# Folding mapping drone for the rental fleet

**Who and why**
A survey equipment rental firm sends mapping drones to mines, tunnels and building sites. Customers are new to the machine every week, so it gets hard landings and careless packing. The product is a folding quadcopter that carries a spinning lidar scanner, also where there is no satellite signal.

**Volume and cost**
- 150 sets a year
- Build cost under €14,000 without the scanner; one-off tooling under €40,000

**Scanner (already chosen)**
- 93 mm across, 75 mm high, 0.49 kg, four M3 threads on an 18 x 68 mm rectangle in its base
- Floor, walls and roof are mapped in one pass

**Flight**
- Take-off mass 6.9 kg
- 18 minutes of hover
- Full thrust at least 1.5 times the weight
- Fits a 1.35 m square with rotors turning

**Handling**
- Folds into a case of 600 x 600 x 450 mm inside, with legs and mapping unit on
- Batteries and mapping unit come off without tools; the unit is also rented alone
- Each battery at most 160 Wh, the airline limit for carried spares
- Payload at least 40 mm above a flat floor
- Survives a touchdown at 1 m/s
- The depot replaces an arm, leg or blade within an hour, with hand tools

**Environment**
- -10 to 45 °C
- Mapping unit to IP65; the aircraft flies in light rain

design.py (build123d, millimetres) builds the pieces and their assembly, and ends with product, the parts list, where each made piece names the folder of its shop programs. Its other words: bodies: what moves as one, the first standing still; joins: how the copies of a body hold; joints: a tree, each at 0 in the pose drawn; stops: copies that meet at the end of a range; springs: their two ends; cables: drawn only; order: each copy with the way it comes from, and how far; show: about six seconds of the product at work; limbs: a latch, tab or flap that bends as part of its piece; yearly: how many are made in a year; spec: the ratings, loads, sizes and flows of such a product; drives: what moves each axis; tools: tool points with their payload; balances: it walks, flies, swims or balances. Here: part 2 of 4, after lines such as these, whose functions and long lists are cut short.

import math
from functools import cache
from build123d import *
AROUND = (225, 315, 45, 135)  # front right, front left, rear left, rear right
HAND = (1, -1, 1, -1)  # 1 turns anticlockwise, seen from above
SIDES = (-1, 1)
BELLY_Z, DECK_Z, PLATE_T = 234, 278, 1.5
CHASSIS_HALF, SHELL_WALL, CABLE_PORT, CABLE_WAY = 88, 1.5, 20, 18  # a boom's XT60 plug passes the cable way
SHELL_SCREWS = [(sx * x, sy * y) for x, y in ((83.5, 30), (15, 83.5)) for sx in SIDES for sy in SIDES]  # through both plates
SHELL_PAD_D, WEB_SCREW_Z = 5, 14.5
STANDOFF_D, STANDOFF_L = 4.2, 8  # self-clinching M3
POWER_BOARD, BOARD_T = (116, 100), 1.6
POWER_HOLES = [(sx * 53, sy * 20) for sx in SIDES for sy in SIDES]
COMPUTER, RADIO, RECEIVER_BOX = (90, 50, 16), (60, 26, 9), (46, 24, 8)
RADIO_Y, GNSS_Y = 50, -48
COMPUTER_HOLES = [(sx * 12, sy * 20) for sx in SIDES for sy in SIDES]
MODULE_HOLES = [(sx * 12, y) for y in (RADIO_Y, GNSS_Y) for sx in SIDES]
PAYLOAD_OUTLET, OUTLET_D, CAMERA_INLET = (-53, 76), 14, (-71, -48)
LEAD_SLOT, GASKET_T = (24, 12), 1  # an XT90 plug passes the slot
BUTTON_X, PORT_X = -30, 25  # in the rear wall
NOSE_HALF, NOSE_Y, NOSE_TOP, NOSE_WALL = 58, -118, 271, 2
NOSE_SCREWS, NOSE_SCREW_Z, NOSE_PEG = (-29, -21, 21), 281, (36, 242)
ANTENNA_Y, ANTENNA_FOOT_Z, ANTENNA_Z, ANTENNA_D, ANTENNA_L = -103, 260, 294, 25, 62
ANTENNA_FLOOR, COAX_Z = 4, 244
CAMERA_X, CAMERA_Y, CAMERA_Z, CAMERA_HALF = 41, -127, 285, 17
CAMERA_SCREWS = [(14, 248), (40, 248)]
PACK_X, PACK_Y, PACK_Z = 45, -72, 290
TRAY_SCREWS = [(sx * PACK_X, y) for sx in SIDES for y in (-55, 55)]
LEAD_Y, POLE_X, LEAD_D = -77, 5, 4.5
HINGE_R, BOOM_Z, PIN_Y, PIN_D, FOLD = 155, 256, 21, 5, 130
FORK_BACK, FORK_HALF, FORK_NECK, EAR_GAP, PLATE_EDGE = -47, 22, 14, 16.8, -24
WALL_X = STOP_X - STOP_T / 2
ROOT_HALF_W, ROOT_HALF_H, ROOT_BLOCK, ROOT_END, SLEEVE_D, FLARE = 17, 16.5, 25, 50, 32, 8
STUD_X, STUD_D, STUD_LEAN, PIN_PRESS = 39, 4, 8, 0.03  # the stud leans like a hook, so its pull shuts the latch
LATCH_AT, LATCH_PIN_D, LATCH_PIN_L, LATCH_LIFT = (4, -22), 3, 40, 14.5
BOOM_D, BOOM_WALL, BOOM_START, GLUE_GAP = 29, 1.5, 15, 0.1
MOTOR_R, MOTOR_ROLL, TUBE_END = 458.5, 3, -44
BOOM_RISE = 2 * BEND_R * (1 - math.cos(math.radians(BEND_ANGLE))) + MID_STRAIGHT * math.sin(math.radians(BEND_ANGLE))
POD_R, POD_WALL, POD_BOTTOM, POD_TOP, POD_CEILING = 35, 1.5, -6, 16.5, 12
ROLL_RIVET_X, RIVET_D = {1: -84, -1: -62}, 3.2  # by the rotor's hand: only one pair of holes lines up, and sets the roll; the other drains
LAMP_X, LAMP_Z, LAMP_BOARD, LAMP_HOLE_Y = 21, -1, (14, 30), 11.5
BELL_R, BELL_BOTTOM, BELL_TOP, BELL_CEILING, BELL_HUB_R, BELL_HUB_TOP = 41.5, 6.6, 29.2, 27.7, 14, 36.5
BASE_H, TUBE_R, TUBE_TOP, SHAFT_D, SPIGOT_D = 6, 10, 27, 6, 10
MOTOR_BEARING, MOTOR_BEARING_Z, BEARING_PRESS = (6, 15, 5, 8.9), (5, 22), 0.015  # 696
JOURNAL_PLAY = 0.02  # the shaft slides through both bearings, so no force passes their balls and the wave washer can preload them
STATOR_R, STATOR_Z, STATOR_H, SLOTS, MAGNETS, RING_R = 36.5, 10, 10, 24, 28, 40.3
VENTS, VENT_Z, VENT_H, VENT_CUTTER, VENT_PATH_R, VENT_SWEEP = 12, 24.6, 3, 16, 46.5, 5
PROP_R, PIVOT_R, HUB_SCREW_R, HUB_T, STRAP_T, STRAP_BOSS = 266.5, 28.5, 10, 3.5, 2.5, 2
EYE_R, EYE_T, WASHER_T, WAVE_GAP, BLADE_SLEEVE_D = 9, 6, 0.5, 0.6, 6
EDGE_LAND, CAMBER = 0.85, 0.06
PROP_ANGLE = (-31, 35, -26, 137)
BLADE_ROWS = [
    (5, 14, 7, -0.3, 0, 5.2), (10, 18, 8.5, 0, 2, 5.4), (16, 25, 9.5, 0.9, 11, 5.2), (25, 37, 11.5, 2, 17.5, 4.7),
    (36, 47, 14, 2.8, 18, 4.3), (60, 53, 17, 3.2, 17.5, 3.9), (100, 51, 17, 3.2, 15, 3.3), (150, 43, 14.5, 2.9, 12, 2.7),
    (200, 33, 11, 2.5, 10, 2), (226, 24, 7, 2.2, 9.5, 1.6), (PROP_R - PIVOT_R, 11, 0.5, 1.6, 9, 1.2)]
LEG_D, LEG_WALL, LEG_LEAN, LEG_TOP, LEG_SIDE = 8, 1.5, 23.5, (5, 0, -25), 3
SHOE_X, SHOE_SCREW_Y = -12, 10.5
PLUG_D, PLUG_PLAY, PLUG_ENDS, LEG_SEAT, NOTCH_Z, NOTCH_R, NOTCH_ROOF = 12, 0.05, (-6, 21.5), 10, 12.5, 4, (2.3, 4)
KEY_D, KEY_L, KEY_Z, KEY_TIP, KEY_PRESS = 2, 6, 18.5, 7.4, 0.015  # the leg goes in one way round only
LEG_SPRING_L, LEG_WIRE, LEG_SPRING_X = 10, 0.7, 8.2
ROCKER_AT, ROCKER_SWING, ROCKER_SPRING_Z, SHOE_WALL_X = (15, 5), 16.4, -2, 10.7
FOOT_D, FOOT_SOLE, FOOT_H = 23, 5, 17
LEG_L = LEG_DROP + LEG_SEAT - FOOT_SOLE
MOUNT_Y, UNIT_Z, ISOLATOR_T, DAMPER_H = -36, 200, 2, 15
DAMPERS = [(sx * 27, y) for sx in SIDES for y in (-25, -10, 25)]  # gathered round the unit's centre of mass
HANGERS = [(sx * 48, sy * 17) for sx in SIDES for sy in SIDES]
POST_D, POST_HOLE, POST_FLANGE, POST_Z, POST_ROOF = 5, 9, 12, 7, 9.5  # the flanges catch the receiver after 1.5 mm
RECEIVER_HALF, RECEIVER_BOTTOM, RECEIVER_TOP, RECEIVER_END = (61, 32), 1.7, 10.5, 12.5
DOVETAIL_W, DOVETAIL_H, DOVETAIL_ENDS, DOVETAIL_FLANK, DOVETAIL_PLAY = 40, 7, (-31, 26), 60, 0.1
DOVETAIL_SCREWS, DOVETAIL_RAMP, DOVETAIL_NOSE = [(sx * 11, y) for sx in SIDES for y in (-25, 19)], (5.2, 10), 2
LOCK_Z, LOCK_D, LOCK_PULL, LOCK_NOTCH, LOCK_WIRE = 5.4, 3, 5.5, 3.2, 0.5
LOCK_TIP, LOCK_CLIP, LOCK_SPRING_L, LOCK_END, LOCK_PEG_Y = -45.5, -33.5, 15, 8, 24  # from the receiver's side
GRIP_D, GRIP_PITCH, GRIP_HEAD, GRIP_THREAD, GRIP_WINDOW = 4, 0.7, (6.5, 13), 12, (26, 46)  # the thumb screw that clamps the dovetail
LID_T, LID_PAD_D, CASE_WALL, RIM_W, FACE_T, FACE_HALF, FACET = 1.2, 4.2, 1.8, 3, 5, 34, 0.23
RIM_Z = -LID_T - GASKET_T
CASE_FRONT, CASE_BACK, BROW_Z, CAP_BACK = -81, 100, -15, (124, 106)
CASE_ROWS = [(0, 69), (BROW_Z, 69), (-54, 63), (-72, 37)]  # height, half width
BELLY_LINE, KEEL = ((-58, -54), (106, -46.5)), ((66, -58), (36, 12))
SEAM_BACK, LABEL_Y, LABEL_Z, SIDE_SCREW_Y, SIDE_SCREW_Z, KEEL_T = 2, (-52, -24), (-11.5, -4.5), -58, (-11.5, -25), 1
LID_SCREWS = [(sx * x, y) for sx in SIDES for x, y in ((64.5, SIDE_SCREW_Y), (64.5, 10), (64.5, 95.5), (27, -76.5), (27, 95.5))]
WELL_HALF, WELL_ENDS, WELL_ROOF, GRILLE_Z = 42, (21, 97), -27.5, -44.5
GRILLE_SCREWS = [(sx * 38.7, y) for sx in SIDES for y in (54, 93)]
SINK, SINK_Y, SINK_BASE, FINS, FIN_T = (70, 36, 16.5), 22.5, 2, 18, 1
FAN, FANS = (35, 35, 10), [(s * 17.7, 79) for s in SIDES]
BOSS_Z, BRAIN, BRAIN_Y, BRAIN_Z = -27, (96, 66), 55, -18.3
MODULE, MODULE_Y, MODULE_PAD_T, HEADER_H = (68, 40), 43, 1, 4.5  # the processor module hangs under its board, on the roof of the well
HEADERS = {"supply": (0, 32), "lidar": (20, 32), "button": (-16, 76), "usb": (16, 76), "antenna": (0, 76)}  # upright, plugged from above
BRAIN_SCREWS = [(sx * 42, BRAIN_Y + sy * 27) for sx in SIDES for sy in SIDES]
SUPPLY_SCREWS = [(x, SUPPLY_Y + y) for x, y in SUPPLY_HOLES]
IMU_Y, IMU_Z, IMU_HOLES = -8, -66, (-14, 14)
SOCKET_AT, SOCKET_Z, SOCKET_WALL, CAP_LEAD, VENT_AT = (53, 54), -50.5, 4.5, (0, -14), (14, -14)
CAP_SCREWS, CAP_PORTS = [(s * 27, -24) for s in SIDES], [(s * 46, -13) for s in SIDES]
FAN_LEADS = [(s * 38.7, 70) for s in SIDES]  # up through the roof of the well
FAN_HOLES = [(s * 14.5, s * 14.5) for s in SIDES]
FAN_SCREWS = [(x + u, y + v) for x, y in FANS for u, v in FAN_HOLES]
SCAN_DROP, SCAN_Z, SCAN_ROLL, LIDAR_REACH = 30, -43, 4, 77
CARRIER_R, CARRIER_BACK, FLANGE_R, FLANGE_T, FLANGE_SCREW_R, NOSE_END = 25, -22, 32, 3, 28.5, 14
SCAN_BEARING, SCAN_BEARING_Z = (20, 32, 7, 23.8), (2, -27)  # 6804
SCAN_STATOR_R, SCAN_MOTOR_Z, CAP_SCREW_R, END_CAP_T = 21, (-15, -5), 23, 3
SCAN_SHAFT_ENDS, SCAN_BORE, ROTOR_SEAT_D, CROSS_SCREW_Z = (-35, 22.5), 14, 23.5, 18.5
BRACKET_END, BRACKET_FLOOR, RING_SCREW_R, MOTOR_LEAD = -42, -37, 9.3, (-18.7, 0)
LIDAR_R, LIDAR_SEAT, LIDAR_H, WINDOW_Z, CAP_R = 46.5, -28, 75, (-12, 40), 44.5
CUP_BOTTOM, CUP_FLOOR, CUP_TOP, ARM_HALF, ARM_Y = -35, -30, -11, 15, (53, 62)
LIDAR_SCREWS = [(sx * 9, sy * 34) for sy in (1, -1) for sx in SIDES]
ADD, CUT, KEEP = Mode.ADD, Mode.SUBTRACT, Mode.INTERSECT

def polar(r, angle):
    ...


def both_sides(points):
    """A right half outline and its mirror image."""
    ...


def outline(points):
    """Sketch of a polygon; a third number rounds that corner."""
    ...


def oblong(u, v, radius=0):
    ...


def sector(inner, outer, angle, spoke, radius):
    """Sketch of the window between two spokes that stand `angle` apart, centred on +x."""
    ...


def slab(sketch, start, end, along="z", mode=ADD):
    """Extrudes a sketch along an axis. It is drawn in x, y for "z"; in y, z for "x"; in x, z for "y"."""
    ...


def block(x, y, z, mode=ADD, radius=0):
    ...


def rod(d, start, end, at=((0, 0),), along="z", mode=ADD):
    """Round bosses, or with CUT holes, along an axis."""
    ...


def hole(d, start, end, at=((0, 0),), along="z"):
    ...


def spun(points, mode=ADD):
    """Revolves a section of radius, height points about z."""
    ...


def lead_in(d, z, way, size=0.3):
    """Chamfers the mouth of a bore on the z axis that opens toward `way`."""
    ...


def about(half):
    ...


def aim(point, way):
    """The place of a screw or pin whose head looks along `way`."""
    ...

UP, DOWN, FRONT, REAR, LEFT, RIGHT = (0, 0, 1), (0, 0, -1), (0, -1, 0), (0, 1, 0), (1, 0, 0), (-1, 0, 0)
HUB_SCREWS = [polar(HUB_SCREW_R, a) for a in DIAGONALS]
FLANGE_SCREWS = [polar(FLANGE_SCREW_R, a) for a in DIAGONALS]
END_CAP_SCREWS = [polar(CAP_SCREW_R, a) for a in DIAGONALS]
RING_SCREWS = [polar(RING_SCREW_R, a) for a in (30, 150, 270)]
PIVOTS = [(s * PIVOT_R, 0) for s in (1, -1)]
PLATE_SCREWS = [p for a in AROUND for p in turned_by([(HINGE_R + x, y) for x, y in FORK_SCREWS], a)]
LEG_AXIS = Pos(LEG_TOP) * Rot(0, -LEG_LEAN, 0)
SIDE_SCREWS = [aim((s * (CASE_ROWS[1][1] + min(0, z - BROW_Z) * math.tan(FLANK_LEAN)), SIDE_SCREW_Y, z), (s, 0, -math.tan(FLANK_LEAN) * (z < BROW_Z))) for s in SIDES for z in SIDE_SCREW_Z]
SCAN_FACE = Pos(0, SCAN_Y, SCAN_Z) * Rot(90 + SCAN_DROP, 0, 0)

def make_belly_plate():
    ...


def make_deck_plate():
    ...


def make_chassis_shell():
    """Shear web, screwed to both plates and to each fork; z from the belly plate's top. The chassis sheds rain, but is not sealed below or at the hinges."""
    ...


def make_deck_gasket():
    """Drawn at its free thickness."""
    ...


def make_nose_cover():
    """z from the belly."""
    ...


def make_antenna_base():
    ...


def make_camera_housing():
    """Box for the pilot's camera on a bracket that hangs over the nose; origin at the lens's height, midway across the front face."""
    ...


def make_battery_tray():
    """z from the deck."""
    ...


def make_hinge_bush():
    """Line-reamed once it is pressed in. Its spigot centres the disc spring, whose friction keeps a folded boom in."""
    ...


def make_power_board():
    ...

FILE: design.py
def vent_sketch():
    with BuildSketch() as vent:
        SlotArc(Edge.make_circle(VENT_PATH_R, start_angle=-VENT_SWEEP, end_angle=VENT_SWEEP), VENT_CUTTER)
    return vent.sketch


def make_motor_bell():
    ring_top, bore = STATOR_Z + STATOR_H + 1, SHAFT_D / 2
    with BuildPart() as bell:
        spun([(RING_R + 0.3, BELL_BOTTOM), (BELL_R, BELL_BOTTOM), (BELL_R, BELL_TOP - 0.5), (BELL_R - 0.5, BELL_TOP), (BELL_HUB_R, BELL_TOP, 1), (BELL_HUB_R, BELL_HUB_TOP),
              (bore + 0.3, BELL_HUB_TOP), (bore, BELL_HUB_TOP - 0.3), (bore, BELL_CEILING), (RING_R - 0.5, BELL_CEILING), (RING_R - 0.5, ring_top), (RING_R, ring_top), (RING_R, BELL_BOTTOM + 0.3)])
        with PolarLocations(0, 6):
            slab(sector(BELL_HUB_R + 3, BELL_R - 5, 60, 5, 3.2), BELL_CEILING, BELL_TOP, mode=CUT)
        with PolarLocations(0, VENTS):
            slab(vent_sketch(), VENT_Z, VENT_Z + VENT_H, mode=CUT)
        hole(3, BELL_CEILING, BELL_HUB_TOP, HUB_SCREWS)
    return bell.part


def make_motor_shaft():
    r, seat, end, head = (SHAFT_D - JOURNAL_PLAY) / 2, (SHAFT_D + PIN_PRESS) / 2, MOTOR_BEARING_Z[0], SPIGOT_D / 2 - 0.02
    with BuildPart() as shaft:
        spun([(1.5, end), (r - 0.3, end), (r, end + 0.3), (r, BELL_CEILING - 0.5), (seat, BELL_CEILING), (seat, BELL_HUB_TOP), (head, BELL_HUB_TOP), (head, BELL_HUB_TOP + 2.2),
              (head - 0.3, BELL_HUB_TOP + 2.5), (0, BELL_HUB_TOP + 2.5), (0, end + 10), (1.25, end + 9.3), (1.25, end + 7), (1.5, end + 7)])
    return shaft.part


def make_stator():
    low, high = STATOR_Z, STATOR_Z + STATOR_H
    with BuildPart() as stator:
        rod(52, low, high)
        hole(2 * TUBE_R + 0.04, low, high)
        with PolarLocations(0, 6):
            slab(sector(TUBE_R + 2.5, 23, 60, 3, 1), low, high, mode=CUT)
        with PolarLocations(0, SLOTS):
            block((25.5, STATOR_R - 0.2), about(1.5), (low, high))
            block((STATOR_R - 1.4, STATOR_R - 0.2), about(3.8), (low, high))
            slab(oblong(about(3.1), (low - 2.5, high + 2.5), 2), 26.2, STATOR_R - 1.8, "x")
    return stator.part


def make_magnet_ring():
    low, high = STATOR_Z - 1, STATOR_Z + STATOR_H + 1
    with BuildPart() as ring:
        rod(2 * RING_R - 0.04, low, high)
        hole(2 * RING_R - 2.8, low, high)
        with PolarLocations(0, MAGNETS):
            block((STATOR_R + 0.4, RING_R - 1.2), about(3.4), (low + 0.5, high - 0.5))
    return ring.part


# ---------------------------------------------------------------- propeller
def make_hub_plate():
    with BuildPart() as plate:
        with BuildSketch():
            SlotCenterToCenter(2 * PIVOT_R, 16)
            Circle(BELL_HUB_R + 1)
            fillet([v for v in vertices() if abs(abs(v.Y) - 8) < 0.01 and abs(v.X) < BELL_HUB_R], 6)
        extrude(amount=HUB_T)
        hole(SPIGOT_D, 0, HUB_T)
        hole(4.1, 0, HUB_T, PIVOTS)
        with Locations([(x, y, HUB_T) for x, y in HUB_SCREWS]):
            CounterSinkHole(1.7, 3.36, HUB_T, 90)
        lead_in(SPIGOT_D, 0, -1)
    return plate.part


def make_hub_strap():
    with BuildPart() as strap:
        with BuildSketch():
            Rectangle(2 * PIVOT_R, 9)
            with Locations(PIVOTS):
                Circle(EYE_R)
            fillet([v for v in vertices() if abs(abs(v.Y) - 4.5) < 0.01], 4.5)
        extrude(amount=STRAP_T)
        rod(2 * EYE_R, 0, STRAP_T + STRAP_BOSS, PIVOTS)
        hole(4.1, 0, STRAP_T, PIVOTS)
        hole(8.5, STRAP_T, STRAP_T + STRAP_BOSS, PIVOTS)
    return strap.part


def make_blade_sleeve():
    r, high = BLADE_SLEEVE_D / 2 - 0.05, EYE_T + 2 * WASHER_T + WAVE_GAP
    with BuildPart() as sleeve:
        spun([(2.05, 0), (r - 0.2, 0), (r, 0.2), (r, high - 0.2), (r - 0.2, high), (2.05, high)])
    return sleeve.part


def blade_stations(count=24):
    """The rows at steps that close up toward root and tip, on smooth curves through the given ones."""
    rows = BLADE_ROWS
    rates = [[(v - u) / (b[0] - a[0]) for u, v in zip(a, b)] for a, b in zip(rows, rows[1:])]
    slopes = [rates[0], *([2 * p * q / (p + q) if p * q > 0 else 0 for p, q in zip(a, b)] for a, b in zip(rates, rates[1:])), rates[-1]]
    for i in range(count):
        f = i / (count - 1)
        x = rows[0][0] + (rows[-1][0] - rows[0][0]) * (0.3 * f + 0.7 * f * f * (3 - 2 * f))
        k = max(j for j in range(len(rows) - 1) if rows[j][0] <= x + 1e-9)
        h = rows[k + 1][0] - rows[k][0]
        t = (x - rows[k][0]) / h
        yield [(1 + 2 * t) * (1 - t) ** 2 * a + t * (1 - t) ** 2 * h * p + t * t * (3 - 2 * t) * b + t * t * (t - 1) * h * q for a, b, p, q in zip(rows[k], rows[k + 1], slopes[k], slopes[k + 1])]


def airfoil(row, hand):
    """Upper and lower curve of one section, from leading to trailing edge."""
    x, chord, lead, height, pitch, thick = row
    run, drop = polar(chord, pitch)
    camber = CAMBER * chord * min(1, (x - BLADE_ROWS[0][0]) / 30)
    shape = ((0, 0), (0.04, 0.45), (0.13, 0.82), (0.3, 1), (0.55, 0.82), (0.8, 0.42), (1, 0))
    return [Edge.make_spline([Vector(x, hand * (lead - run * f), height - drop * f + 4 * camber * f * (1 - f) + s * (EDGE_LAND + (thick - EDGE_LAND) * full) / 2) for f, full in shape],
                             parameters=[math.sqrt(f + 0.02) for f, _ in shape]) for s in (1, -1)]


def blade_eye():
    with BuildPart() as eye:
        spun([(0, -EYE_T / 2), (EYE_R - 0.1, -EYE_T / 2), (EYE_R, BLADE_ROWS[0][3]), (EYE_R - 0.1, EYE_T / 2), (0, EYE_T / 2)])
    return eye.part


def make_blade(hand):
    sections = []
    for row in blade_stations():
        upper, lower = airfoil(row, hand)
        sections.append(Face(Wire([upper, Edge.make_line(upper @ 1, lower @ 1), lower, Edge.make_line(lower @ 0, upper @ 0)])))
    with BuildPart() as blade:
        loft(sections)
        add(blade_eye())
        hole(BLADE_SLEEVE_D + 0.1, -EYE_T, EYE_T)
    return blade.part


def make_blade_ccw():
    return make_blade(1)


def make_blade_cw():
    return make_blade(-1)


# ---------------------------------------------------------------- legs
def make_leg_shoe():
    """Origin under the fork; the plug's pocket lies along the leg."""
    screws = [(WALL_X - SHOE_X, s * SHOE_SCREW_Y) for s in SIDES]
    with BuildPart() as shoe:
        slab([(-24, 0), (20, 0), (21, -18, 3), (16, -26, 2), (-1, -26, 3), (-13, -14, 3), (-24, -13, 2)], -9, 9, "y")
        block((-8, 6), about(SHOE_SCREW_Y + 3.5), (-4, 0), radius=3)
        with Locations(LEG_AXIS):
            slab([(-9.5, -9, 6), (SHOE_WALL_X, -9, 3), (SHOE_WALL_X, 9, 3), (-9.5, 9, 6)], PLUG_ENDS[0], NOTCH_Z)
        hole(3.4, -4, 0, screws)
        hole(6.4, -30, -4, screws)
        hole(3, -9, 9, [(-17, -8)], "y")
        for s in SIDES:
            slab(oblong((-22, -11), (-11.5, -2.5), 2), s * 5, s * 9, "y", CUT)
        with Locations(LEG_AXIS):
            hole(PLUG_D, -15, PLUG_ENDS[1])
            lead_in(PLUG_D, PLUG_ENDS[0], -1, 0.8)
            block((-KEY_TIP - 0.4, 0), about(KEY_D / 2 + 0.2), (-15, PLUG_ENDS[1]), CUT)
            block((SHOE_WALL_X, 40), about(4.3), (-15, 30), CUT)
            block((0, 12), about(4.3), (NOTCH_Z, PLUG_ENDS[1]), CUT)
            block((PLUG_D / 2, 12), about(4.3), (NOTCH_Z, 30), CUT)
            hole(LATCH_PIN_D - 0.04, -9, 9, [ROCKER_AT], "y")
            hole(5, LEG_SPRING_X, SHOE_WALL_X + 1, [(0, ROCKER_SPRING_Z)], "x")
    return shoe.part


def make_leg_plug():
    (low, top), r, (near, far) = PLUG_ENDS, (PLUG_D - PLUG_PLAY) / 2, NOTCH_ROOF
    bore = LEG_D / 2 + GLUE_GAP
    with BuildPart() as plug:
        spun([(0, LEG_SEAT), (bore, LEG_SEAT), (bore, low + 0.3), (bore + 0.3, low), (r - 0.3, low), (r, low + 0.3), (r, NOTCH_Z - 0.4), (NOTCH_R, NOTCH_Z - 0.4), (NOTCH_R, NOTCH_Z + near), (r, NOTCH_Z + far),
              (r, top - 1.5), (r - 1.5, top), (0, top)])
        hole(KEY_D - KEY_PRESS, -r, KEY_L - KEY_TIP, [(0, KEY_Z)], "x")
    return plug.part


def make_leg_latch():
    """Rocker whose nose keeps the leg's plug in; drawn along the leg."""
    seat, nose, (near, far) = LEG_SPRING_X + LEG_SPRING_L, NOTCH_R + 0.2, NOTCH_ROOF
    with BuildPart() as latch:
        slab([(nose, NOTCH_Z + 1.7), (nose + 1.9, NOTCH_Z), (12, NOTCH_Z, 1), (11.7, 1), (seat - 1, 1), (seat - 1, -7, 1), (12.6, -10.3, 1.2), (16.4, -22, 2.5), (21, -19, 2), (20.5, 3, 4),
              (17, NOTCH_Z + 2.4, 2), (nose + 2.4, NOTCH_Z + far + 0.3, 1), (nose, NOTCH_Z + near - 0.1)], -4, 4, "y")
        slab([(19, -8.5, 0.8), (14.7, -11, 0.5), (17.3, -19.3, 0.4), (19.2, -18, 0.6)], -4, 4, "y", CUT)
        hole(LATCH_PIN_D + 0.3, -4, 4, [ROCKER_AT], "y")
        hole(5, seat - 3, seat, [(0, ROCKER_SPRING_Z)], "x")
    return latch.part


def make_leg():
    with BuildPart() as leg:
        rod(LEG_D, 0, LEG_L)
        hole(LEG_D - 2 * LEG_WALL, 0, LEG_L)
    return leg.part


def make_foot():
    with BuildPart() as foot:
        spun([(0, 0), (FOOT_D / 2, 0, 0.6), (FOOT_D / 2, 2, 0.6), (5, 3.5), (0, 3.5)])
        with Locations(Rot(0, -LEG_LEAN, 0)):
            spun([(0, -3), (6.6, -3), (6.1, FOOT_H, 0.8), (0, FOOT_H)])
            slab([(-9.5, 2.2), (9.5, 2.2), (5, 10), (-5, 10)], -1, 1, "x")
            hole(LEG_D - 0.2, FOOT_SOLE, FOOT_H)
        block(about(FOOT_D), about(FOOT_D), (-10, 0), CUT)
    return foot.part


# ---------------------------------------------------------------- payload mount
def make_isolator_plate():
    with BuildPart() as plate:
        block(about(55), about(31), (0, ISOLATOR_T), radius=8)
        block(about(18), about(22), (0, ISOLATOR_T), CUT, 6)
        for s in SIDES:
            block((s * 25, s * 48), (-2, 11), (0, ISOLATOR_T), CUT, 5)
        hole(3.4, 0, ISOLATOR_T, DAMPERS + HANGERS)
    return plate.part


def dovetail_section(play, bottom, top):
    def half(z):
        return DOVETAIL_W / 2 + play - (DOVETAIL_H - z) / math.tan(math.radians(DOVETAIL_FLANK))
    return both_sides([(half(bottom), bottom), (half(top), top)])


def make_receiver():
    """z from the mapping unit's lid."""
    x, y = RECEIVER_HALF
    clip = -x - LOCK_CLIP
    seat = clip - LOCK_SPRING_L
    with BuildPart() as receiver:
        block(about(x), about(y), (RECEIVER_BOTTOM, RECEIVER_END), radius=4)
        block(about(x - 22), about(y), (RECEIVER_TOP, RECEIVER_END), CUT)
        slab(dovetail_section(DOVETAIL_PLAY, RECEIVER_BOTTOM, DOVETAIL_H + 0.2), -y, y, "y", CUT)
        block(about(14), (-y + 7, y - 11), (0, RECEIVER_END), CUT, 5)
        for sx in SIDES:
            for sy in SIDES:
                block((sx * 35, sx * (x - 3)), (sy * 7, sy * (y - 3)), (0, POST_ROOF), CUT, 4.5)
        hole(POST_HOLE, 0, RECEIVER_END, HANGERS)
        block(GRIP_WINDOW, about(4), (0, RECEIVER_END), CUT, 2.1)
        hole(3.3, 10, x, [(0, LOCK_Z)], "x")
        hole(GRIP_D, GRIP_WINDOW[1], x, [(0, LOCK_Z)], "x")
        hole(4, -x, -x + 6, [(LOCK_PEG_Y, LOCK_Z)], "x")
        hole(3, 0, RECEIVER_TOP, DAMPERS)
        hole(3 - PIN_PRESS, 0, RECEIVER_TOP, [(0, DOVETAIL_ENDS[1] + 1.5)])
        block((seat, clip), about(2.5), (0, RECEIVER_END), CUT)  # room for the lock's spring and clip
        block((seat, seat + 4.5), about(4.6), (0, RECEIVER_END), CUT, 2.1)
        block((clip - LOCK_PULL, clip + 2.5), about(5.5), (0, RECEIVER_END), CUT, 2.1)
        hole(LOCK_D + 0.1, -x, -10, [(0, LOCK_Z)], "x")
    return receiver.part


def make_dovetail():
    (front, back), half = DOVETAIL_ENDS, DOVETAIL_W / 2 - 0.3
    with BuildPart() as dovetail:
        slab(dovetail_section(0, 0, DOVETAIL_H), *DOVETAIL_ENDS, "y")
        slab(both_sides([(half, front), (half, back - DOVETAIL_RAMP[1]), (half - DOVETAIL_RAMP[0], back)]), 0, DOVETAIL_H, mode=KEEP)  # the ramps find the receiver's mouth, and push the lock pin back
        slab([(back - DOVETAIL_NOSE, DOVETAIL_H), (back, DOVETAIL_H), (back, DOVETAIL_H - DOVETAIL_NOSE)], -half, half, "x", CUT)
        block(about(12), (-19, 13), (0, DOVETAIL_H), CUT, 4.5)
        block((-24, -DOVETAIL_W / 2 + 5), about(LOCK_NOTCH / 2), (LOCK_Z - 2, DOVETAIL_H), CUT, 1.55)
        hole(3, 0, DOVETAIL_H, DOVETAIL_SCREWS)
    return dovetail.part


def make_damper():
    with BuildPart() as damper:
        spun([(0, -5), (1.5, -5), (1.5, 0), (7, 0), (7, 2.5), (5.5, DAMPER_H / 2, 8), (7, DAMPER_H - 2.5), (7, DAMPER_H), (1.5, DAMPER_H), (1.5, DAMPER_H - 6), (0, DAMPER_H - 6)])
    return damper.part


def make_lock_pin():
    """z outward from the receiver's side."""
    r, groove = LOCK_D / 2, LOCK_CLIP - 0.65
    with BuildPart() as pin:
        spun([(0, LOCK_TIP), (r - 0.4, LOCK_TIP), (r, LOCK_TIP + 0.4), (r, groove), (1.15, groove), (1.15, LOCK_CLIP), (r, LOCK_CLIP), (r, 3), (1.15, 3), (1.15, 5), (r, 5), (r, LOCK_END - 0.4), (r - 0.4, LOCK_END), (0, LOCK_END)])
    return pin.part


def make_lock_knob():
    """Bar along the receiver's side, bonded into the groove of the lock pin; its peg keeps it level."""
    with BuildPart() as knob:
        slab(oblong((-3.4, 6.6), about(28), 1.5), 0, 10)
        block((-4, 2), (-19, -5), (0, 6), CUT)  # hold for a finger from below
        rod(3.5, -7, 0, [(0, LOCK_PEG_Y)])
        hole(LOCK_D + 0.2, 0, LOCK_END)
    return knob.part


def make_thumb_screw():
    """z outward from the receiver's side. Its 120 degree point lies on the dovetail's flank, and wedges it against the roof."""
    (under, top), r, slope = GRIP_HEAD, GRIP_D / 2, 1 / math.tan(math.radians(DOVETAIL_FLANK))
    tip = DOVETAIL_W / 2 - (DOVETAIL_H - LOCK_Z) * slope - RECEIVER_HALF[0]
    with BuildPart() as screw:
        spun([(0, tip), (1.5, tip + 1.5 * slope), (1.5, -GRIP_THREAD), (r, 0.5 - GRIP_THREAD), (r, under), (4.5, under), (5, under + 0.5), (5, top - 0.5), (4.5, top), (0, top)])
    return screw.part


def make_safety_post():
    top = ISOLATOR_Z - POST_Z
    with BuildPart() as post:
        spun([(1.6, 0), (POST_FLANGE / 2, 0), (POST_FLANGE / 2, 1), (POST_D / 2, 1), (POST_D / 2, top), (1.6, top)])
    return post.part


# ---------------------------------------------------------------- mapping unit
def case_plan(half, front, back):
    return both_sides([(half, back), (half, front + (half - FACE_HALF) * FACET), (FACE_HALF, front)])


def case_body(wall, back):
    """The faceted body of the unit, or with a wall the room in it."""
    lean = math.radians(SCAN_DROP)
    rows = [(0, CASE_ROWS[0][1] - wall, CASE_FRONT + wall)]
    for z, half in CASE_ROWS[1:]:
        bottom = z == CASE_ROWS[-1][0]
        z += wall * (1 if bottom else 0.4)
        rows.append((z, half - wall * (0.3 if bottom else 1), CASE_FRONT + wall / math.cos(lean) + (BROW_Z - z) * math.tan(lean)))
    (y0, z0), (y1, z1) = BELLY_LINE
    (wide, front), (narrow, rear) = KEEL
    with BuildPart() as below:
        slab([(y0 - 40, z0 + wall), (y0, z0 + wall), (y1 + 40, z1 + wall + 40 * (z1 - z0) / (y1 - y0)), (y1 + 40, -90), (y0 - 40, -90)], -80, 80, "x")
        slab(both_sides([(wide - wall, -110), (wide - wall, front - wall / 2), (narrow - wall * 0.7, rear - wall)]), -90, 0, mode=CUT)
    with BuildPart() as body:
        loft([Pos(0, 0, z) * outline(case_plan(half, y, back)) for z, half, y in rows], ruled=True)
        add(below.part, mode=CUT)
    return body.part


def rim_plan(inset):
    return [(*p, 2) for p in case_plan(CASE_ROWS[0][1] - inset, CASE_FRONT + inset, CASE_BACK - inset)]

def side_marks():
    """The seam behind the front corners, and the recess for a label on each side."""
    rows = [(z, half, CASE_FRONT + max(0, BROW_Z - z) * math.tan(math.radians(SCAN_DROP)) + (half - FACE_HALF) * FACET + SEAM_BACK) for z, half in CASE_ROWS[:3]]
    with BuildPart() as marks:
        for s in SIDES:
            loft([Pos(0, 0, z) * outline(oblong(sorted((s * (half - 0.5), s * 80)), (y - 0.4, y + 0.4))) for z, half, y in rows], ruled=True)
            slab(oblong(LABEL_Y, LABEL_Z, 1), s * (CASE_ROWS[0][1] - 0.5), s * 80, "x")
    return marks.part


def housing_casting():
    """The housing before its bores and threads are cut."""
    y0, y1 = WELL_ENDS
    with BuildPart() as room:
        add(case_body(CASE_WALL, CASE_BACK - CASE_WALL))
        slab(rim_plan(RIM_W), -90, 0, mode=KEEP)
        with Locations(SCAN_FACE):
            block(about(FACE_HALF - 0.5), (-45, 45), (-FACE_T, 0), CUT)
        slab(both_sides([(WELL_HALF + CASE_WALL, y0 - CASE_WALL, 5), (WELL_HALF + CASE_WALL, CASE_BACK)]), -60, WELL_ROOF + CASE_WALL, mode=CUT)
        hole(7, -60, 0, LID_SCREWS)
        hole(7, -70, BOSS_Z, SUPPLY_SCREWS)
        hole(7, -70, BRAIN_Z, BRAIN_SCREWS)
        hole(7, -80, IMU_Z, [(x, IMU_Y) for x in IMU_HOLES])
        hole(19.5, -60, SOCKET_Z + SOCKET_WALL, [SOCKET_AT])
    with BuildPart() as well:
        block(about(WELL_HALF), WELL_ENDS, (-60, WELL_ROOF), radius=3.2)
        for x, y in GRILLE_SCREWS:
            block((math.copysign(abs(x) - 3, x), math.copysign(WELL_HALF + 4, x)), (y - 3, y + (3 if y < FANS[0][1] else 8)), (GRILLE_Z, WELL_ROOF), CUT, 2)
    with BuildPart() as casting:
        add(case_body(0, CASE_BACK))
        block(about(80), about(120), (RIM_Z, 1), CUT)
        rod(18, SOCKET_Z, SOCKET_Z + 2, [SOCKET_AT])
        add(room.part, mode=CUT)
        add(well.part, mode=CUT)
        add(side_marks(), mode=CUT)
    return casting.part


def make_mapping_housing():
    with BuildPart() as housing:
        add(housing_casting())
        rod(LID_PAD_D, RIM_Z, -LID_T, LID_SCREWS)  # the lid bears on these, which sets the gasket's squeeze
        with Locations(SCAN_FACE):
            hole(2 * CARRIER_R, -FACE_T - 8, 0)
            lead_in(2 * CARRIER_R, 0, 1, 0.5)
            hole(3, -FACE_T, 0, FLANGE_SCREWS)
        for spots, top, d, core, deep in housing_threads():
            hole(d, top, top + deep, spots)
            hole(core, top, top + deep + math.copysign(1.5, deep), spots)
        hole(10.2, SOCKET_Z - 1, SOCKET_Z + 5, [SOCKET_AT])
        hole(2.5, WELL_ROOF, WELL_ROOF + CASE_WALL, FAN_LEADS)
        with Locations(SIDE_SCREWS):
            hole(2, -3.5, 0)
            hole(1.6, -4.5, 0)
        hole(2.5, CASE_BACK - 8, CASE_BACK, CAP_SCREWS, "y")
        hole(8, CASE_BACK - RIM_W, CASE_BACK, [CAP_LEAD], "y")
        hole(3, CASE_BACK - RIM_W, CASE_BACK, [VENT_AT], "y")  # under the breather
    return housing.part


def housing_threads():
    """Upright blind threads: places, mouth, size, core, depth."""
    return [(LID_SCREWS, -LID_T, 2.5, 2.05, -6), (SUPPLY_SCREWS, BOSS_Z, 3, 2.5, -6), (BRAIN_SCREWS, BRAIN_Z, 3, 2.5, -5.5),
            ([(x, IMU_Y) for x in IMU_HOLES], IMU_Z, 2, 1.6, -3), (GRILLE_SCREWS, GRILLE_Z, 2.5, 2.05, 5.5)]


def make_lid():
    with BuildPart() as lid:
        slab(rim_plan(0), 0, LID_T)
        hole(2.9, 0, LID_T, LID_SCREWS)
        hole(3.4, 0, LID_T, [(x, MOUNT_Y + y) for x, y in DOVETAIL_SCREWS])
    return lid.part


def make_lid_gasket():
    """Drawn at its free thickness."""
    with BuildPart() as gasket:
        slab(rim_plan(0.2), 0, GASKET_T + 0.5)
        slab(rim_plan(RIM_W + 0.4), 0, 2, mode=CUT)
        rod(8, 0, GASKET_T + 0.5, LID_SCREWS)
        hole(LID_PAD_D + 0.2, 0, 2, LID_SCREWS)
    return gasket.part


def make_keel_plate():
    """Skid under the keel."""
    (z, half), rear = CASE_ROWS[-1], KEEL[1][1]
    nose = CASE_FRONT + (BROW_Z - z) * math.tan(math.radians(SCAN_DROP))
    with BuildPart() as plate:
        block(about(half + 1), (nose + 1, rear + 6), (0, KEEL_T), radius=4)
        block(about(half - 7), (nose + 9, rear - 6), (0, KEEL_T), CUT, 4)
    return plate.part


def cap_side(inset):
    top, bottom = CAP_BACK
    return [(CASE_BACK, -inset), (top - 3 - inset / 2, -inset), (top - inset, -5 - inset / 2), (bottom - inset, BELLY_LINE[1][1]), (bottom - inset, -60), (CASE_BACK, -60)]


def make_rear_cap():
    """Plastic end of the unit, which the Wi-Fi antenna works through."""
    with BuildPart() as room:
        add(case_body(CASE_WALL, CAP_BACK[0]))
        slab(cap_side(CASE_WALL), -80, 80, "x", KEEP)
        hole(8.5, CASE_BACK, CAP_BACK[0], CAP_SCREWS, "y")
        for x, z in CAP_PORTS:
            block((x - 9, x + 9), (CASE_BACK + 14 - SHELL_WALL, CAP_BACK[0]), (-25, -1), CUT)
    with BuildPart() as cap:
        add(case_body(0, CAP_BACK[0]))
        slab(cap_side(0), -80, 80, "x", KEEP)
        add(room.part, mode=CUT)
        hole(2.9, CASE_BACK, CAP_BACK[0], CAP_SCREWS, "y")
        hole(5.5, CASE_BACK + 2, CAP_BACK[0], CAP_SCREWS, "y")
        hole(12.2, CASE_BACK + 11, CAP_BACK[0], CAP_PORTS, "y")
        hole(16, CASE_BACK + 14, CAP_BACK[0], CAP_PORTS, "y")
    return cap.part


def make_heat_sink():
    wide, long, high = SINK
    pitch = (wide - FIN_T) / (FINS - 1)
    with BuildPart() as sink:
        block(about(wide / 2), (0, long), (-SINK_BASE, 0))
        with Locations([(i * pitch - (wide - FIN_T) / 2, 0) for i in range(FINS)]):
            block(about(FIN_T / 2), (0, long), (-high, -1))
    return sink.part


def make_grille():
    y0, y1 = WELL_ENDS
    with BuildPart() as grille:
        block(about(WELL_HALF - 0.3), (y0 + 0.3, y1 - 0.3), (-1.6, 0), radius=3.2)
        with Locations([(x + dx, y) for x, y in FANS for dx in range(-12, 13, 4)]):
            block(about(1.3), about(11), (-2, 0), CUT)
        with Locations([(x, 0) for x in range(-32, 33, 4)]):
            block(about(1.3), (y0 + 2, y0 + 14), (-2, 0), CUT)
        hole(2.9, -2, 0, GRILLE_SCREWS)
        hole(2.5, -2, 0, FAN_SCREWS)
    return grille.part


def make_fan():
    with BuildPart() as fan:
        block(about(FAN[0] / 2), about(FAN[1] / 2), (0, FAN[2]), radius=3)
        hole(28, 0, FAN[2] - 1)
        block(about(11), (-FAN[1] / 2, 0), (1, FAN[2] - 1), CUT)
        rod(13, 1, FAN[2])
        with PolarLocations(0, 9):
            block((6, 12.5), about(0.4), (1.5, FAN[2] - 1.5))
        hole(1.8, 0, FAN[2], FAN_HOLES)
    return fan.part


def make_mapping_computer():
    """z from the underside of its board."""
    with BuildPart() as computer:
        block(about(BRAIN[0] / 2), (BRAIN_Y - BRAIN[1] / 2, BRAIN_Y + BRAIN[1] / 2), (0, BOARD_T), radius=3)
        block(about(MODULE[0] / 2), (MODULE_Y - MODULE[1] / 2, MODULE_Y + MODULE[1] / 2), (WELL_ROOF + CASE_WALL + MODULE_PAD_T - BRAIN_Z, 0))
        block(about(40), (BRAIN_Y - 11, BRAIN_Y + 11), (BOARD_T, BOARD_T + 3))
        with Locations(list(HEADERS.values())):
            block(about(6), about(2.2), (BOARD_T, BOARD_T + HEADER_H))
        hole(3.2, 0, BOARD_T, BRAIN_SCREWS)
    return computer.part


def make_imu():
    with BuildPart() as imu:
        block(about(17), about(8), (0, 2), radius=2)
        block(about(10.5), about(11), (0, 10), radius=1)
        hole(2.2, 0, 2, [(x, 0) for x in IMU_HOLES])
    return imu.part


# ---------------------------------------------------------------- scan drive
def make_bearing_carrier():
    seat, r, front = (SCAN_BEARING[1] - BEARING_PRESS) / 2, CARRIER_R - 0.02, SCAN_BEARING_Z[0] + SCAN_BEARING[2]
    with BuildPart() as carrier:
        spun([(SCAN_STATOR_R + 0.3, CARRIER_BACK), (r - 0.5, CARRIER_BACK), (r, CARRIER_BACK + 0.5), (r, -3.5), (CARRIER_R - 1.2, -3.5), (CARRIER_R - 1.2, -1.5), (r, -1.5), (r, 0),
              (FLANGE_R, 0), (FLANGE_R, FLANGE_T - 0.5), (FLANGE_R - 0.5, FLANGE_T), (19, FLANGE_T, 1), (18, NOSE_END), (14.3, NOSE_END), (14, NOSE_END - 0.3), (14, front + 1), (13, front + 1), (13, front),
              (seat, front), (seat, 0.3), (seat + 0.3, 0), (SCAN_STATOR_R - 1, 0), (SCAN_STATOR_R - 1, SCAN_MOTOR_Z[1]), (SCAN_STATOR_R, SCAN_MOTOR_Z[1]), (SCAN_STATOR_R, CARRIER_BACK + 0.3)])
        hole(3.4, 0, FLANGE_T, FLANGE_SCREWS)
        hole(2, CARRIER_BACK, CARRIER_BACK + 5, END_CAP_SCREWS)
        hole(1.6, CARRIER_BACK, CARRIER_BACK + 7, END_CAP_SCREWS)
    return carrier.part


def make_end_cap():
    seat, pilot, back, floor = SCAN_BEARING[1] / 2 + 0.02, SCAN_STATOR_R - 0.015, CARRIER_BACK - END_CAP_T, SCAN_BEARING_Z[1] - 0.8
    with BuildPart() as cap:
        spun([(13, floor - 1.5), (17.2, floor - 1.5), (17.2, back), (CARRIER_R - 0.2, back), (CARRIER_R - 0.2, CARRIER_BACK), (pilot, CARRIER_BACK), (pilot, CARRIER_BACK + 2.2),
              (pilot - 0.3, CARRIER_BACK + 2.5), (seat + 0.3, CARRIER_BACK + 2.5), (seat, CARRIER_BACK + 2.2), (seat, floor), (13, floor)])
        hole(2.3, back, CARRIER_BACK, END_CAP_SCREWS)
        hole(2.8, back, CARRIER_BACK + 3, [MOTOR_LEAD])
    return cap.part


def make_scan_shaft():
    (back, front), r, seat, bore = SCAN_SHAFT_ENDS, SCAN_BEARING[0] / 2 + 0.005, ROTOR_SEAT_D / 2, SCAN_BORE / 2
    rear, fore, stop = SCAN_BEARING_Z[1] + SCAN_BEARING[2], SCAN_BEARING_Z[0], SCAN_MOTOR_Z[1]
    with BuildPart() as shaft:
        spun([(bore, back), (r - 0.5, back), (r, back + 0.5), (r, rear), (seat, rear), (seat, stop), (seat + 1.5, stop), (seat + 1.5, stop + 2), (seat, stop + 2), (seat, fore), (r, fore),
              (r, front - 0.5), (r - 0.5, front), (bore, front)])
        hole(3, -r, r, [(0, CROSS_SCREW_Z)], "x")
    return shaft.part


def make_ring_bracket():
    """Carries the encoder's read head and the slip ring."""
    foot = CARRIER_BACK - END_CAP_T
    with BuildPart() as bracket:
        spun([(7.2, BRACKET_END), (19.4, BRACKET_END), (19.4, foot - 2), (CARRIER_R - 0.2, foot - 2), (CARRIER_R - 0.2, foot), (17.5, foot), (17.5, BRACKET_FLOOR), (7.2, BRACKET_FLOOR)])
        hole(2.3, foot - 2, foot, END_CAP_SCREWS)
        hole(1.8, BRACKET_END, BRACKET_FLOOR, RING_SCREWS)
        block((-26, -13), about(4), (BRACKET_END, foot), CUT)
    return bracket.part


def make_scan_stator():
    low, high = SCAN_MOTOR_Z
    with BuildPart() as stator:
        spun([(15.5, low), (16, low), (16, low - 2.5, 1), (19.5, low - 2.5, 1), (19.5, low), (SCAN_STATOR_R - 0.02, low), (SCAN_STATOR_R - 0.02, high), (19.5, high), (19.5, high + 2.5, 1),
              (16, high + 2.5, 1), (16, high), (15.5, high)])
    return stator.part


def make_slip_ring_case():
    with BuildPart() as case:
        spun([(0, BRACKET_END - 1), (12, BRACKET_END - 1), (12, BRACKET_END), (6.25, BRACKET_END), (6.25, -24), (2.55, -24), (2.55, -36), (0, -36)])
        hole(2.5, BRACKET_END - 1, BRACKET_END, RING_SCREWS)
    return case.part


# ---------------------------------------------------------------- scan head
def make_cradle_arm():
    (near, far), r = ARM_Y, SCAN_BEARING[0] / 2
    with BuildPart() as arm:
        slab([(-ARM_HALF, CUP_BOTTOM), (ARM_HALF, CUP_BOTTOM), (ARM_HALF, ARM_HALF, 11), (-ARM_HALF, ARM_HALF, 11)], near, far, "y")
        block(about(ARM_HALF), (27, near), (CUP_BOTTOM, CUP_FLOOR))
        slab(oblong(about(10), (-29, -14), 4.2), near + 3, far, "y", CUT)
        hole(2 * r + 0.04, LIDAR_REACH - SCAN_SHAFT_ENDS[1], far, along="y")
        hole(SCAN_BORE, near, far, along="y")
        hole(3.2, -ARM_HALF, ARM_HALF, [(LIDAR_REACH - CROSS_SCREW_Z, 0)], "x")
        hole(3.4, CUP_BOTTOM, CUP_FLOOR, LIDAR_SCREWS[:2])
        with Locations(Rot(-90, 0, 0)):
            lead_in(2 * r + 0.04, far, 1)
    return arm.part


def make_cradle_cup():
    land = LIDAR_R + 0.1
    with BuildPart() as cup:
        spun([(49.5, CUP_BOTTOM), (51.5, CUP_BOTTOM, 1), (51.5, -31.5, 4), (49.2, -20, 30), (50, CUP_TOP, 1.2), (47.6, CUP_TOP), (47.6, LIDAR_SEAT + 3), (land, LIDAR_SEAT + 2), (land, LIDAR_SEAT),
              (29, LIDAR_SEAT), (29, CUP_FLOOR), (49.5, CUP_FLOOR)])
        block(about(ARM_HALF + 0.1), (40, 60), (CUP_BOTTOM, CUP_FLOOR), CUT)
        hole(3.4, CUP_FLOOR, LIDAR_SEAT, LIDAR_SCREWS)
    return cup.part


def make_top_ring():
    top = LIDAR_SEAT + LIDAR_H
    with BuildPart() as ring:
        spun([(CAP_R + 0.05, WINDOW_Z[1] + 0.3), (49.5, WINDOW_Z[1] + 0.3, 1.5), (49.5, top - 0.5, 1.5), (46.5, top + 1.5, 2), (38.5, top + 1.5), (37.8, top + 0.8), (37.8, top), (CAP_R + 0.05, top)])
    return ring.part


def make_lidar_base():
    with BuildPart() as base:
        spun([(0, LIDAR_SEAT), (LIDAR_R, LIDAR_SEAT), (LIDAR_R, WINDOW_Z[0]), (44, WINDOW_Z[0]), (44, LIDAR_SEAT + 8), (5, LIDAR_SEAT + 8), (5, 10), (0, 10)])
        block(about(6), (46.1, 47.1), (WINDOW_Z[0] - 1, -8))
        block(about(6), (46.1, 51), (CUP_TOP + 0.5, -7))
        hole(3, LIDAR_SEAT, LIDAR_SEAT + 7, LIDAR_SCREWS)
    return base.part


def make_lidar_window():
    with BuildPart() as window:
        spun([(44, WINDOW_Z[0]), (46, WINDOW_Z[0]), (46, WINDOW_Z[1]), (44, WINDOW_Z[1])])
    return window.part


def make_lidar_cap():
    top = LIDAR_SEAT + LIDAR_H
    with BuildPart() as cap:
        spun([(42, WINDOW_Z[1]), (CAP_R, WINDOW_Z[1]), (CAP_R, top), (0, top), (0, top - 2), (42, top - 2)])
    return cap.part


def make_lidar_rotor():
    with BuildPart() as rotor:
        rod(80, LIDAR_SEAT + 8.5, LIDAR_SEAT + 13)
        block((-28, 28), (-24, 28), (LIDAR_SEAT + 13, 36), radius=8)
        rod(22, -30, -20, [(s * 13, 16) for s in SIDES], "y")
        hole(10.04, LIDAR_SEAT, 10.5)
    return rotor.part


HEADS = {"ISO4762": {2: (3.8, 2), 2.5: (4.5, 2.5), 3: (5.5, 3), 4: (7, 4)}, "ISO7380": {2.5: (4.7, 1.4), 3: (5.7, 1.65), 4: (7.6, 2.2)}, "ISO10642": {3: (6.72, 1.86)}, "ISO7045": {2: (4, 1.6)}, "TAPPING": {2.2: (4.2, 1.83), 2.9: (5.5, 2.41)}}


@cache
def make_screw(name):
    kind, size = name.split()
    d, length = map(float, size.lstrip("M").split("x"))
    across, high = HEADS[kind][d]
    r, top = across / 2, 0 if kind == "ISO10642" else high
    head = {"ISO4762": [(d / 2, 0), (r, 0), (r, high * 0.9), (r - high * 0.1, high)], "ISO10642": [(d / 2, -high), (r, 0)],
            "ISO7380": [(d / 2, 0), (r, 0), (r, high * 0.15), (r * 0.91, high * 0.4), (r * 0.41, high)], "TAPPING": [(d / 2, 0), (r, 0), (r, high * 0.58), (r * 0.66, high)],
            "ISO7045": [(d / 2, 0), (r, 0), (r, high * 0.45), (r * 0.6, high)]}[kind]
    tip = [(0.1 * d, -length), (d / 2, 0.8 * d - length)] if kind == "TAPPING" else [(0.38 * d, -length), (d / 2, 0.12 * d - length)]
    with BuildPart() as screw:
        spun([(0, -length), *tip, *head, (0, top)])
        slab([polar(0.36 * d, a) for a in range(0, 360, 60)], top - high * 0.6, top, mode=CUT)
    return screw.part


def make_ring(bore, outside, low, high):
    with BuildPart() as ring:
        rod(outside, low, high)
        if bore:
            hole(bore, low, high)
    return ring.part


def make_inner_ring(size):
    return make_ring(size[0], size[3], 0, size[2])


def make_outer_ring(size):
    return make_ring(size[3] + 0.04, size[1], 0, size[2])


def make_nut(d, flats, high, collar=0):
    with BuildPart() as nut:
        slab([polar(flats / math.sqrt(3), a) for a in range(0, 360, 60)], 0, high)
        if collar:
            rod(flats - 0.4, high, high + collar)
        hole(d, 0, high + collar)
    return nut.part


def make_clinch_nut():
    with BuildPart() as nut:
        spun([(1.5, -0.9), (STANDOFF_D / 2, -0.9), (STANDOFF_D / 2, 0), (3.15, 0), (3.15, 1.5), (1.5, 1.5)])
    return nut.part


def make_dowel(d, length):
    with BuildPart() as dowel:
        rod(d, 0, length)
        chamfer(dowel.edges().filter_by(GeomType.CIRCLE), d / 10)
    return dowel.part


def make_clip(groove, outside, thick):
    with BuildPart() as clip:
        add(make_ring(groove, outside, 0, thick))
        slab([(0, -0.42 * groove), (outside, -0.55 * groove), (outside, 0.55 * groove), (0, 0.42 * groove)], 0, thick, mode=CUT)
    return clip.part


def make_o_ring():
    with BuildPart() as ring:
        Torus(24.5, 0.75)
    return ring.part


def make_module(size, holes=(), deep=6):
    """A cased module that hangs below z = 0 on M3 threads."""
    with BuildPart() as module:
        block(about(size[0] / 2), about(size[1] / 2), (-size[2], 0), radius=min(3, size[0] / 4, size[1] / 4))
        if holes:
            hole(3, -deep, 0, holes)
    return module.part


def make_antenna():
    with BuildPart() as antenna:
        spun([(0, -6), (4, -6), (4, 0), (ANTENNA_D / 2, 0), (ANTENNA_D / 2, ANTENNA_L, 1.5), (0, ANTENNA_L)])
    return antenna.part


def make_camera():
    with BuildPart() as camera:
        block(about(CAMERA_HALF - 2), (2, 25), (-9, 15.8))
        with Locations(Pos(4, 0, 0) * Rot(90, 0, 0)):
            spun([(0, -2), (7.5, -2), (7.5, 4), (6, 4), (6, 3.5), (3, 5, 4), (0, 5)])
        for s in SIDES:
            hole(2, s * 10, s * CAMERA_HALF, [(13, 0)], "x")
    return camera.part


def make_panel_part(d, head, deep, barb=0.5):
    """A sealed button or socket; the panel's face is z = 0."""
    catch = [(d / 2, -SHELL_WALL - 3), (d / 2 + barb, -SHELL_WALL - 0.1), (d / 2, -SHELL_WALL - 0.1)] if barb else []
    with BuildPart() as part:
        spun([(0, -deep), (d / 2, -deep), *catch, (d / 2, 0), (d / 2 + 1.5, 0), (d / 2 + 1.5, head, 0.5), (d / 2 - 1, head), (d / 2 - 1, head - 0.6), (0, head - 0.6)])
    return part.part


def make_payload_socket():
    with BuildPart() as socket:
        add(make_panel_part(10, 2, 12, 0))
        hole(7, -6, 2)
    return socket.part


def make_payload_plug():
    with BuildPart() as plug:
        spun([(0, -6), (3.5, -6), (3.5, 2), (5.5, 2), (5.5, 19, 2), (0, 19)])
        rod(7, 0, 16, [(0, 13.5)], "x")
    return plug.part


def make_dust_cap():
    with BuildPart() as cap:
        rod(8, -10, -2)
        slab(oblong(about(2), (-3, 2), 1), -1, 1, "x")
        hole(1.2, -1, 1, along="x")
    return cap.part


def make_cable_bush(d, wall, wires, collar=1):
    """Pushed into a hole from z = 0; wires: diameter and place of each hole."""
    with BuildPart() as bush:
        spun([(0, -wall), (d / 2 + 0.35, -wall), (d / 2 + 0.35, 0), (d / 2 + 0.9, 0), (d / 2 + 0.9, collar), (0, collar)])
        for bore, *spot in wires:
            hole(bore, -wall, collar, [spot])
    return bush.part


def make_grommet(d, wall, wires):
    r = d / 2 + 0.25
    with BuildPart() as grommet:
        spun([(0, -1.2), (r + 1.2, -1.2, 0.5), (r + 1.2, 0), (r, 0), (r, wall), (r + 1.2, wall), (r + 1.2, wall + 1.2, 0.5), (0, wall + 1.2)])
        for bore, *spot in wires:
            hole(bore, -2, wall + 2, [spot])
    return grommet.part


def make_slot_grommet(slot, wall, wires):
    """Pushed into a slot from z = 0; wires: diameter and x of each hole."""
    x, y = (v / 2 + 0.2 for v in slot)
    with BuildPart() as grommet:
        block(about(x), about(y), (-wall, 0), radius=2.6)
        block(about(x + 0.8), about(y + 0.8), (0, 1), radius=3)
        for d, place in wires:
            hole(d, -wall, 1, [(place, 0)])
    return grommet.part


def make_blind_rivet():
    grip = SLEEVE_D / 2 - BOOM_D / 2 + BOOM_WALL + 0.3
    with BuildPart() as rivet:
        spun([(0.9, 1), (2.2, 0.85), (3.2, 0.3), (3.2, 0), (RIVET_D / 2, 0), (RIVET_D / 2, -grip), (2.1, -grip - 0.6), (RIVET_D / 2, -6), (0.9, -6)])
    return rivet.part


# ---------------------------------------------------------------- places
CORNERS = range(4)
HUB_TOP = BELL_HUB_TOP + HUB_T
EYE_Z = HUB_TOP + WAVE_GAP + WASHER_T + EYE_T / 2
STRAP_Z = EYE_Z + EYE_T / 2 + WASHER_T
WORLD = Location()
HINGES = [Rot(0, 0, a) * Pos(HINGE_R, 0, BOOM_Z) for a in AROUND]
PODS = [h * Pos(MOTOR_R - HINGE_R, 0, BOOM_RISE) * Rot(hand * MOTOR_ROLL, 0, 0) for h, hand in zip(HINGES, HAND)]
MOTORS = [p * Pos(0, 0, POD_TOP) for p in PODS]
ROTORS = [m * Rot(0, 0, prop - a) for m, prop, a in zip(MOTORS, PROP_ANGLE, AROUND)]
PIVOT_PLACES = [r * Rot(0, 0, a) * Pos(PIVOT_R, 0, 0) for r in ROTORS for a in (0, 180)]
BLADES = [p * Pos(0, 0, EYE_Z) for p in PIVOT_PLACES]
DRIVE_BOARDS = [p * Pos(0, 0, POD_CEILING) * Rot(180, 0, 0) for p in PODS]
LAMP_BOARDS = [p * Pos(LAMP_X, 0, LAMP_Z + BOARD_T) * Rot(180, 0, 0) for p in PODS]
STUB_WALL = Pos(-13.37, 0, -12) * Rot(0, -1.5, 0)
SHOES = [h * Pos(SHOE_X, LEG_SIDE, -FORK_HALF) for h in HINGES]
LEGS = [s * LEG_AXIS for s in SHOES]
PACKS = [Pos(s * PACK_X, PACK_Y, PACK_Z) for s in SIDES]
UNDER_DECK = Pos(0, 0, DECK_Z - PLATE_T)
POWER_Z = BELLY_Z + STANDOFF_L
UNIT = Pos(0, 0, UNIT_Z)
MOUNT = UNIT * Pos(0, MOUNT_Y, 0)
ISOLATOR_Z = RECEIVER_TOP + DAMPER_H
HANGER_L = round(BELLY_Z + PLATE_T - UNIT_Z - ISOLATOR_Z - ISOLATOR_T)
LOCK = MOUNT * Pos(-RECEIVER_HALF[0], 0, LOCK_Z) * Rot(0, -90, 0)
GRIP = MOUNT * Pos(RECEIVER_HALF[0], 0, LOCK_Z) * Rot(0, 90, 0)
SOCKET = UNIT * Pos(*SOCKET_AT, SOCKET_Z) * Rot(0, 180, 0)
SCAN = UNIT * SCAN_FACE
HEAD = SCAN * Rot(0, 0, SCAN_ROLL)
LIDAR = HEAD * Pos(0, 0, LIDAR_REACH) * Rot(-90, 0, 0)
CAMERA = Pos(CAMERA_X, CAMERA_Y, CAMERA_Z)
LANYARD_END = (-64, 64, 100)


def screws(name, places, spots, z, way=UP):
    return [place * aim((x, y, z), way) * make_screw(name) for place in places for x, y in spots]


def copies(piece, places, shift=WORLD):
    return [place * shift * piece for place in places]


if __name__ == "__main__":
    bush, blade_washer, standoff = make_hinge_bush(), make_ring(BLADE_SLEEVE_D + 0.2, 16, 0, WASHER_T), make_ring(3, STANDOFF_D, 0, STANDOFF_L)
    inner, outer, scan_inner, scan_outer = make_inner_ring(MOTOR_BEARING), make_outer_ring(MOTOR_BEARING), make_inner_ring(SCAN_BEARING), make_outer_ring(SCAN_BEARING)
    button, port, damper = make_panel_part(12, 2, 10), make_panel_part(12, 2.5, 10), make_damper()
    assembly = Compound(children=[
        Pos(0, 0, BELLY_Z) * make_belly_plate(),  # Belly plate-1
        UNDER_DECK * make_deck_plate(),  # Deck plate-1
        Pos(0, 0, BELLY_Z + PLATE_T) * make_chassis_shell(),  # Chassis shell-1
        *screws("TAPPING 2.9x9.5", [WORLD], SHELL_SCREWS, BELLY_Z, DOWN),  # Shell screw
        *screws("TAPPING 2.9x9.5", [WORLD], SHELL_SCREWS, DECK_Z),  # Shell screw
        *[h * aim((FORK_BACK - SHELL_WALL, 0, s * WEB_SCREW_Z), RIGHT) * make_screw("ISO7380 M3x6") for h in HINGES for s in SIDES],  # Web screw with thread lock
        *screws("ISO7380 M4x8", [WORLD], PLATE_SCREWS, BELLY_Z, DOWN),  # Fork screw with thread lock
        *screws("ISO7380 M4x8", [WORLD], PLATE_SCREWS, DECK_Z),  # Fork screw with thread lock
        *copies(standoff, [Pos(x, y, BELLY_Z) for x, y in POWER_HOLES]),  # Board standoff
        *copies(make_ring(3, STANDOFF_D, 0, HANGER_L), [aim((x, MOUNT_Y + y, BELLY_Z + PLATE_T), DOWN) for x, y in HANGERS]),  # Hanger standoff
        Pos(*PAYLOAD_OUTLET, BELLY_Z) * make_grommet(OUTLET_D, PLATE_T, [(4, 0, 0)]),  # Payload grommet-1
        Pos(*CAMERA_INLET, BELLY_Z) * make_grommet(8, PLATE_T, [(3, 0, 0)]),  # Camera grommet-1
        *[Pos(s * PACK_X, LEAD_Y, DECK_Z) * make_slot_grommet(LEAD_SLOT, PLATE_T + 1, [(LEAD_D, -POLE_X), (1.6, 0), (LEAD_D, POLE_X)]) for s in SIDES],  # Lead grommet
        UNDER_DECK * Pos(0, 0, -GASKET_T) * make_deck_gasket(),  # Deck gasket-1
        Pos(0, 0, POWER_Z) * make_power_board(),  # Power board-1
        *screws("ISO7380 M3x6", [WORLD], POWER_HOLES, POWER_Z + BOARD_T),  # Power board screw
        UNDER_DECK * make_module(COMPUTER, COMPUTER_HOLES),  # Flight computer-1
        UNDER_DECK * Pos(0, RADIO_Y, 0) * make_module(RADIO, [(x, 0) for x, y in MODULE_HOLES[:2]]),  # Radio-1
        UNDER_DECK * Pos(0, GNSS_Y, 0) * make_module(RECEIVER_BOX, [(x, 0) for x, y in MODULE_HOLES[2:]]),  # Satellite receiver-1
        *screws("ISO7380 M3x6", [WORLD], COMPUTER_HOLES + MODULE_HOLES, DECK_Z),  # Module screw with thread lock
        aim((BUTTON_X, CHASSIS_HALF, BOOM_Z), REAR) * button,  # Power button-1
        aim((PORT_X, CHASSIS_HALF, BOOM_Z), REAR) * port,  # USB socket-1
        Pos(0, 0, BELLY_Z) * make_nose_cover(),  # Nose cover-1
        *[aim((x, -CHASSIS_HALF - 3, NOSE_SCREW_Z), FRONT) * make_screw("TAPPING 2.2x9.5") for x in NOSE_SCREWS],  # Nose screw
        Pos(0, ANTENNA_Y, ANTENNA_FOOT_Z) * make_antenna_base(),  # Antenna base-1
        Pos(0, ANTENNA_Y, ANTENNA_FOOT_Z - ANTENNA_FLOOR - 4) * make_nut(8, 13, 4),  # Antenna nut-1
        Pos(0, ANTENNA_Y, ANTENNA_Z) * make_antenna(),  # Satellite antenna-1
        CAMERA * make_camera_housing(),  # Camera housing-1
        CAMERA * make_camera(),  # Pilot camera-1
        *[CAMERA * aim((s * CAMERA_HALF, 13, 0), (s, 0, 0)) * make_screw("ISO4762 M2x6") for s in SIDES],  # Camera screw
        *[aim((x, NOSE_Y + NOSE_WALL, z), REAR) * make_screw("TAPPING 2.2x6.5") for x, z in CAMERA_SCREWS],  # Camera housing screw
        Pos(0, 0, DECK_Z) * make_battery_tray(),  # Battery tray-1
        *copies(make_clinch_nut(), [aim((x, y, DECK_Z - PLATE_T), DOWN) for x, y in TRAY_SCREWS]),  # Tray nut
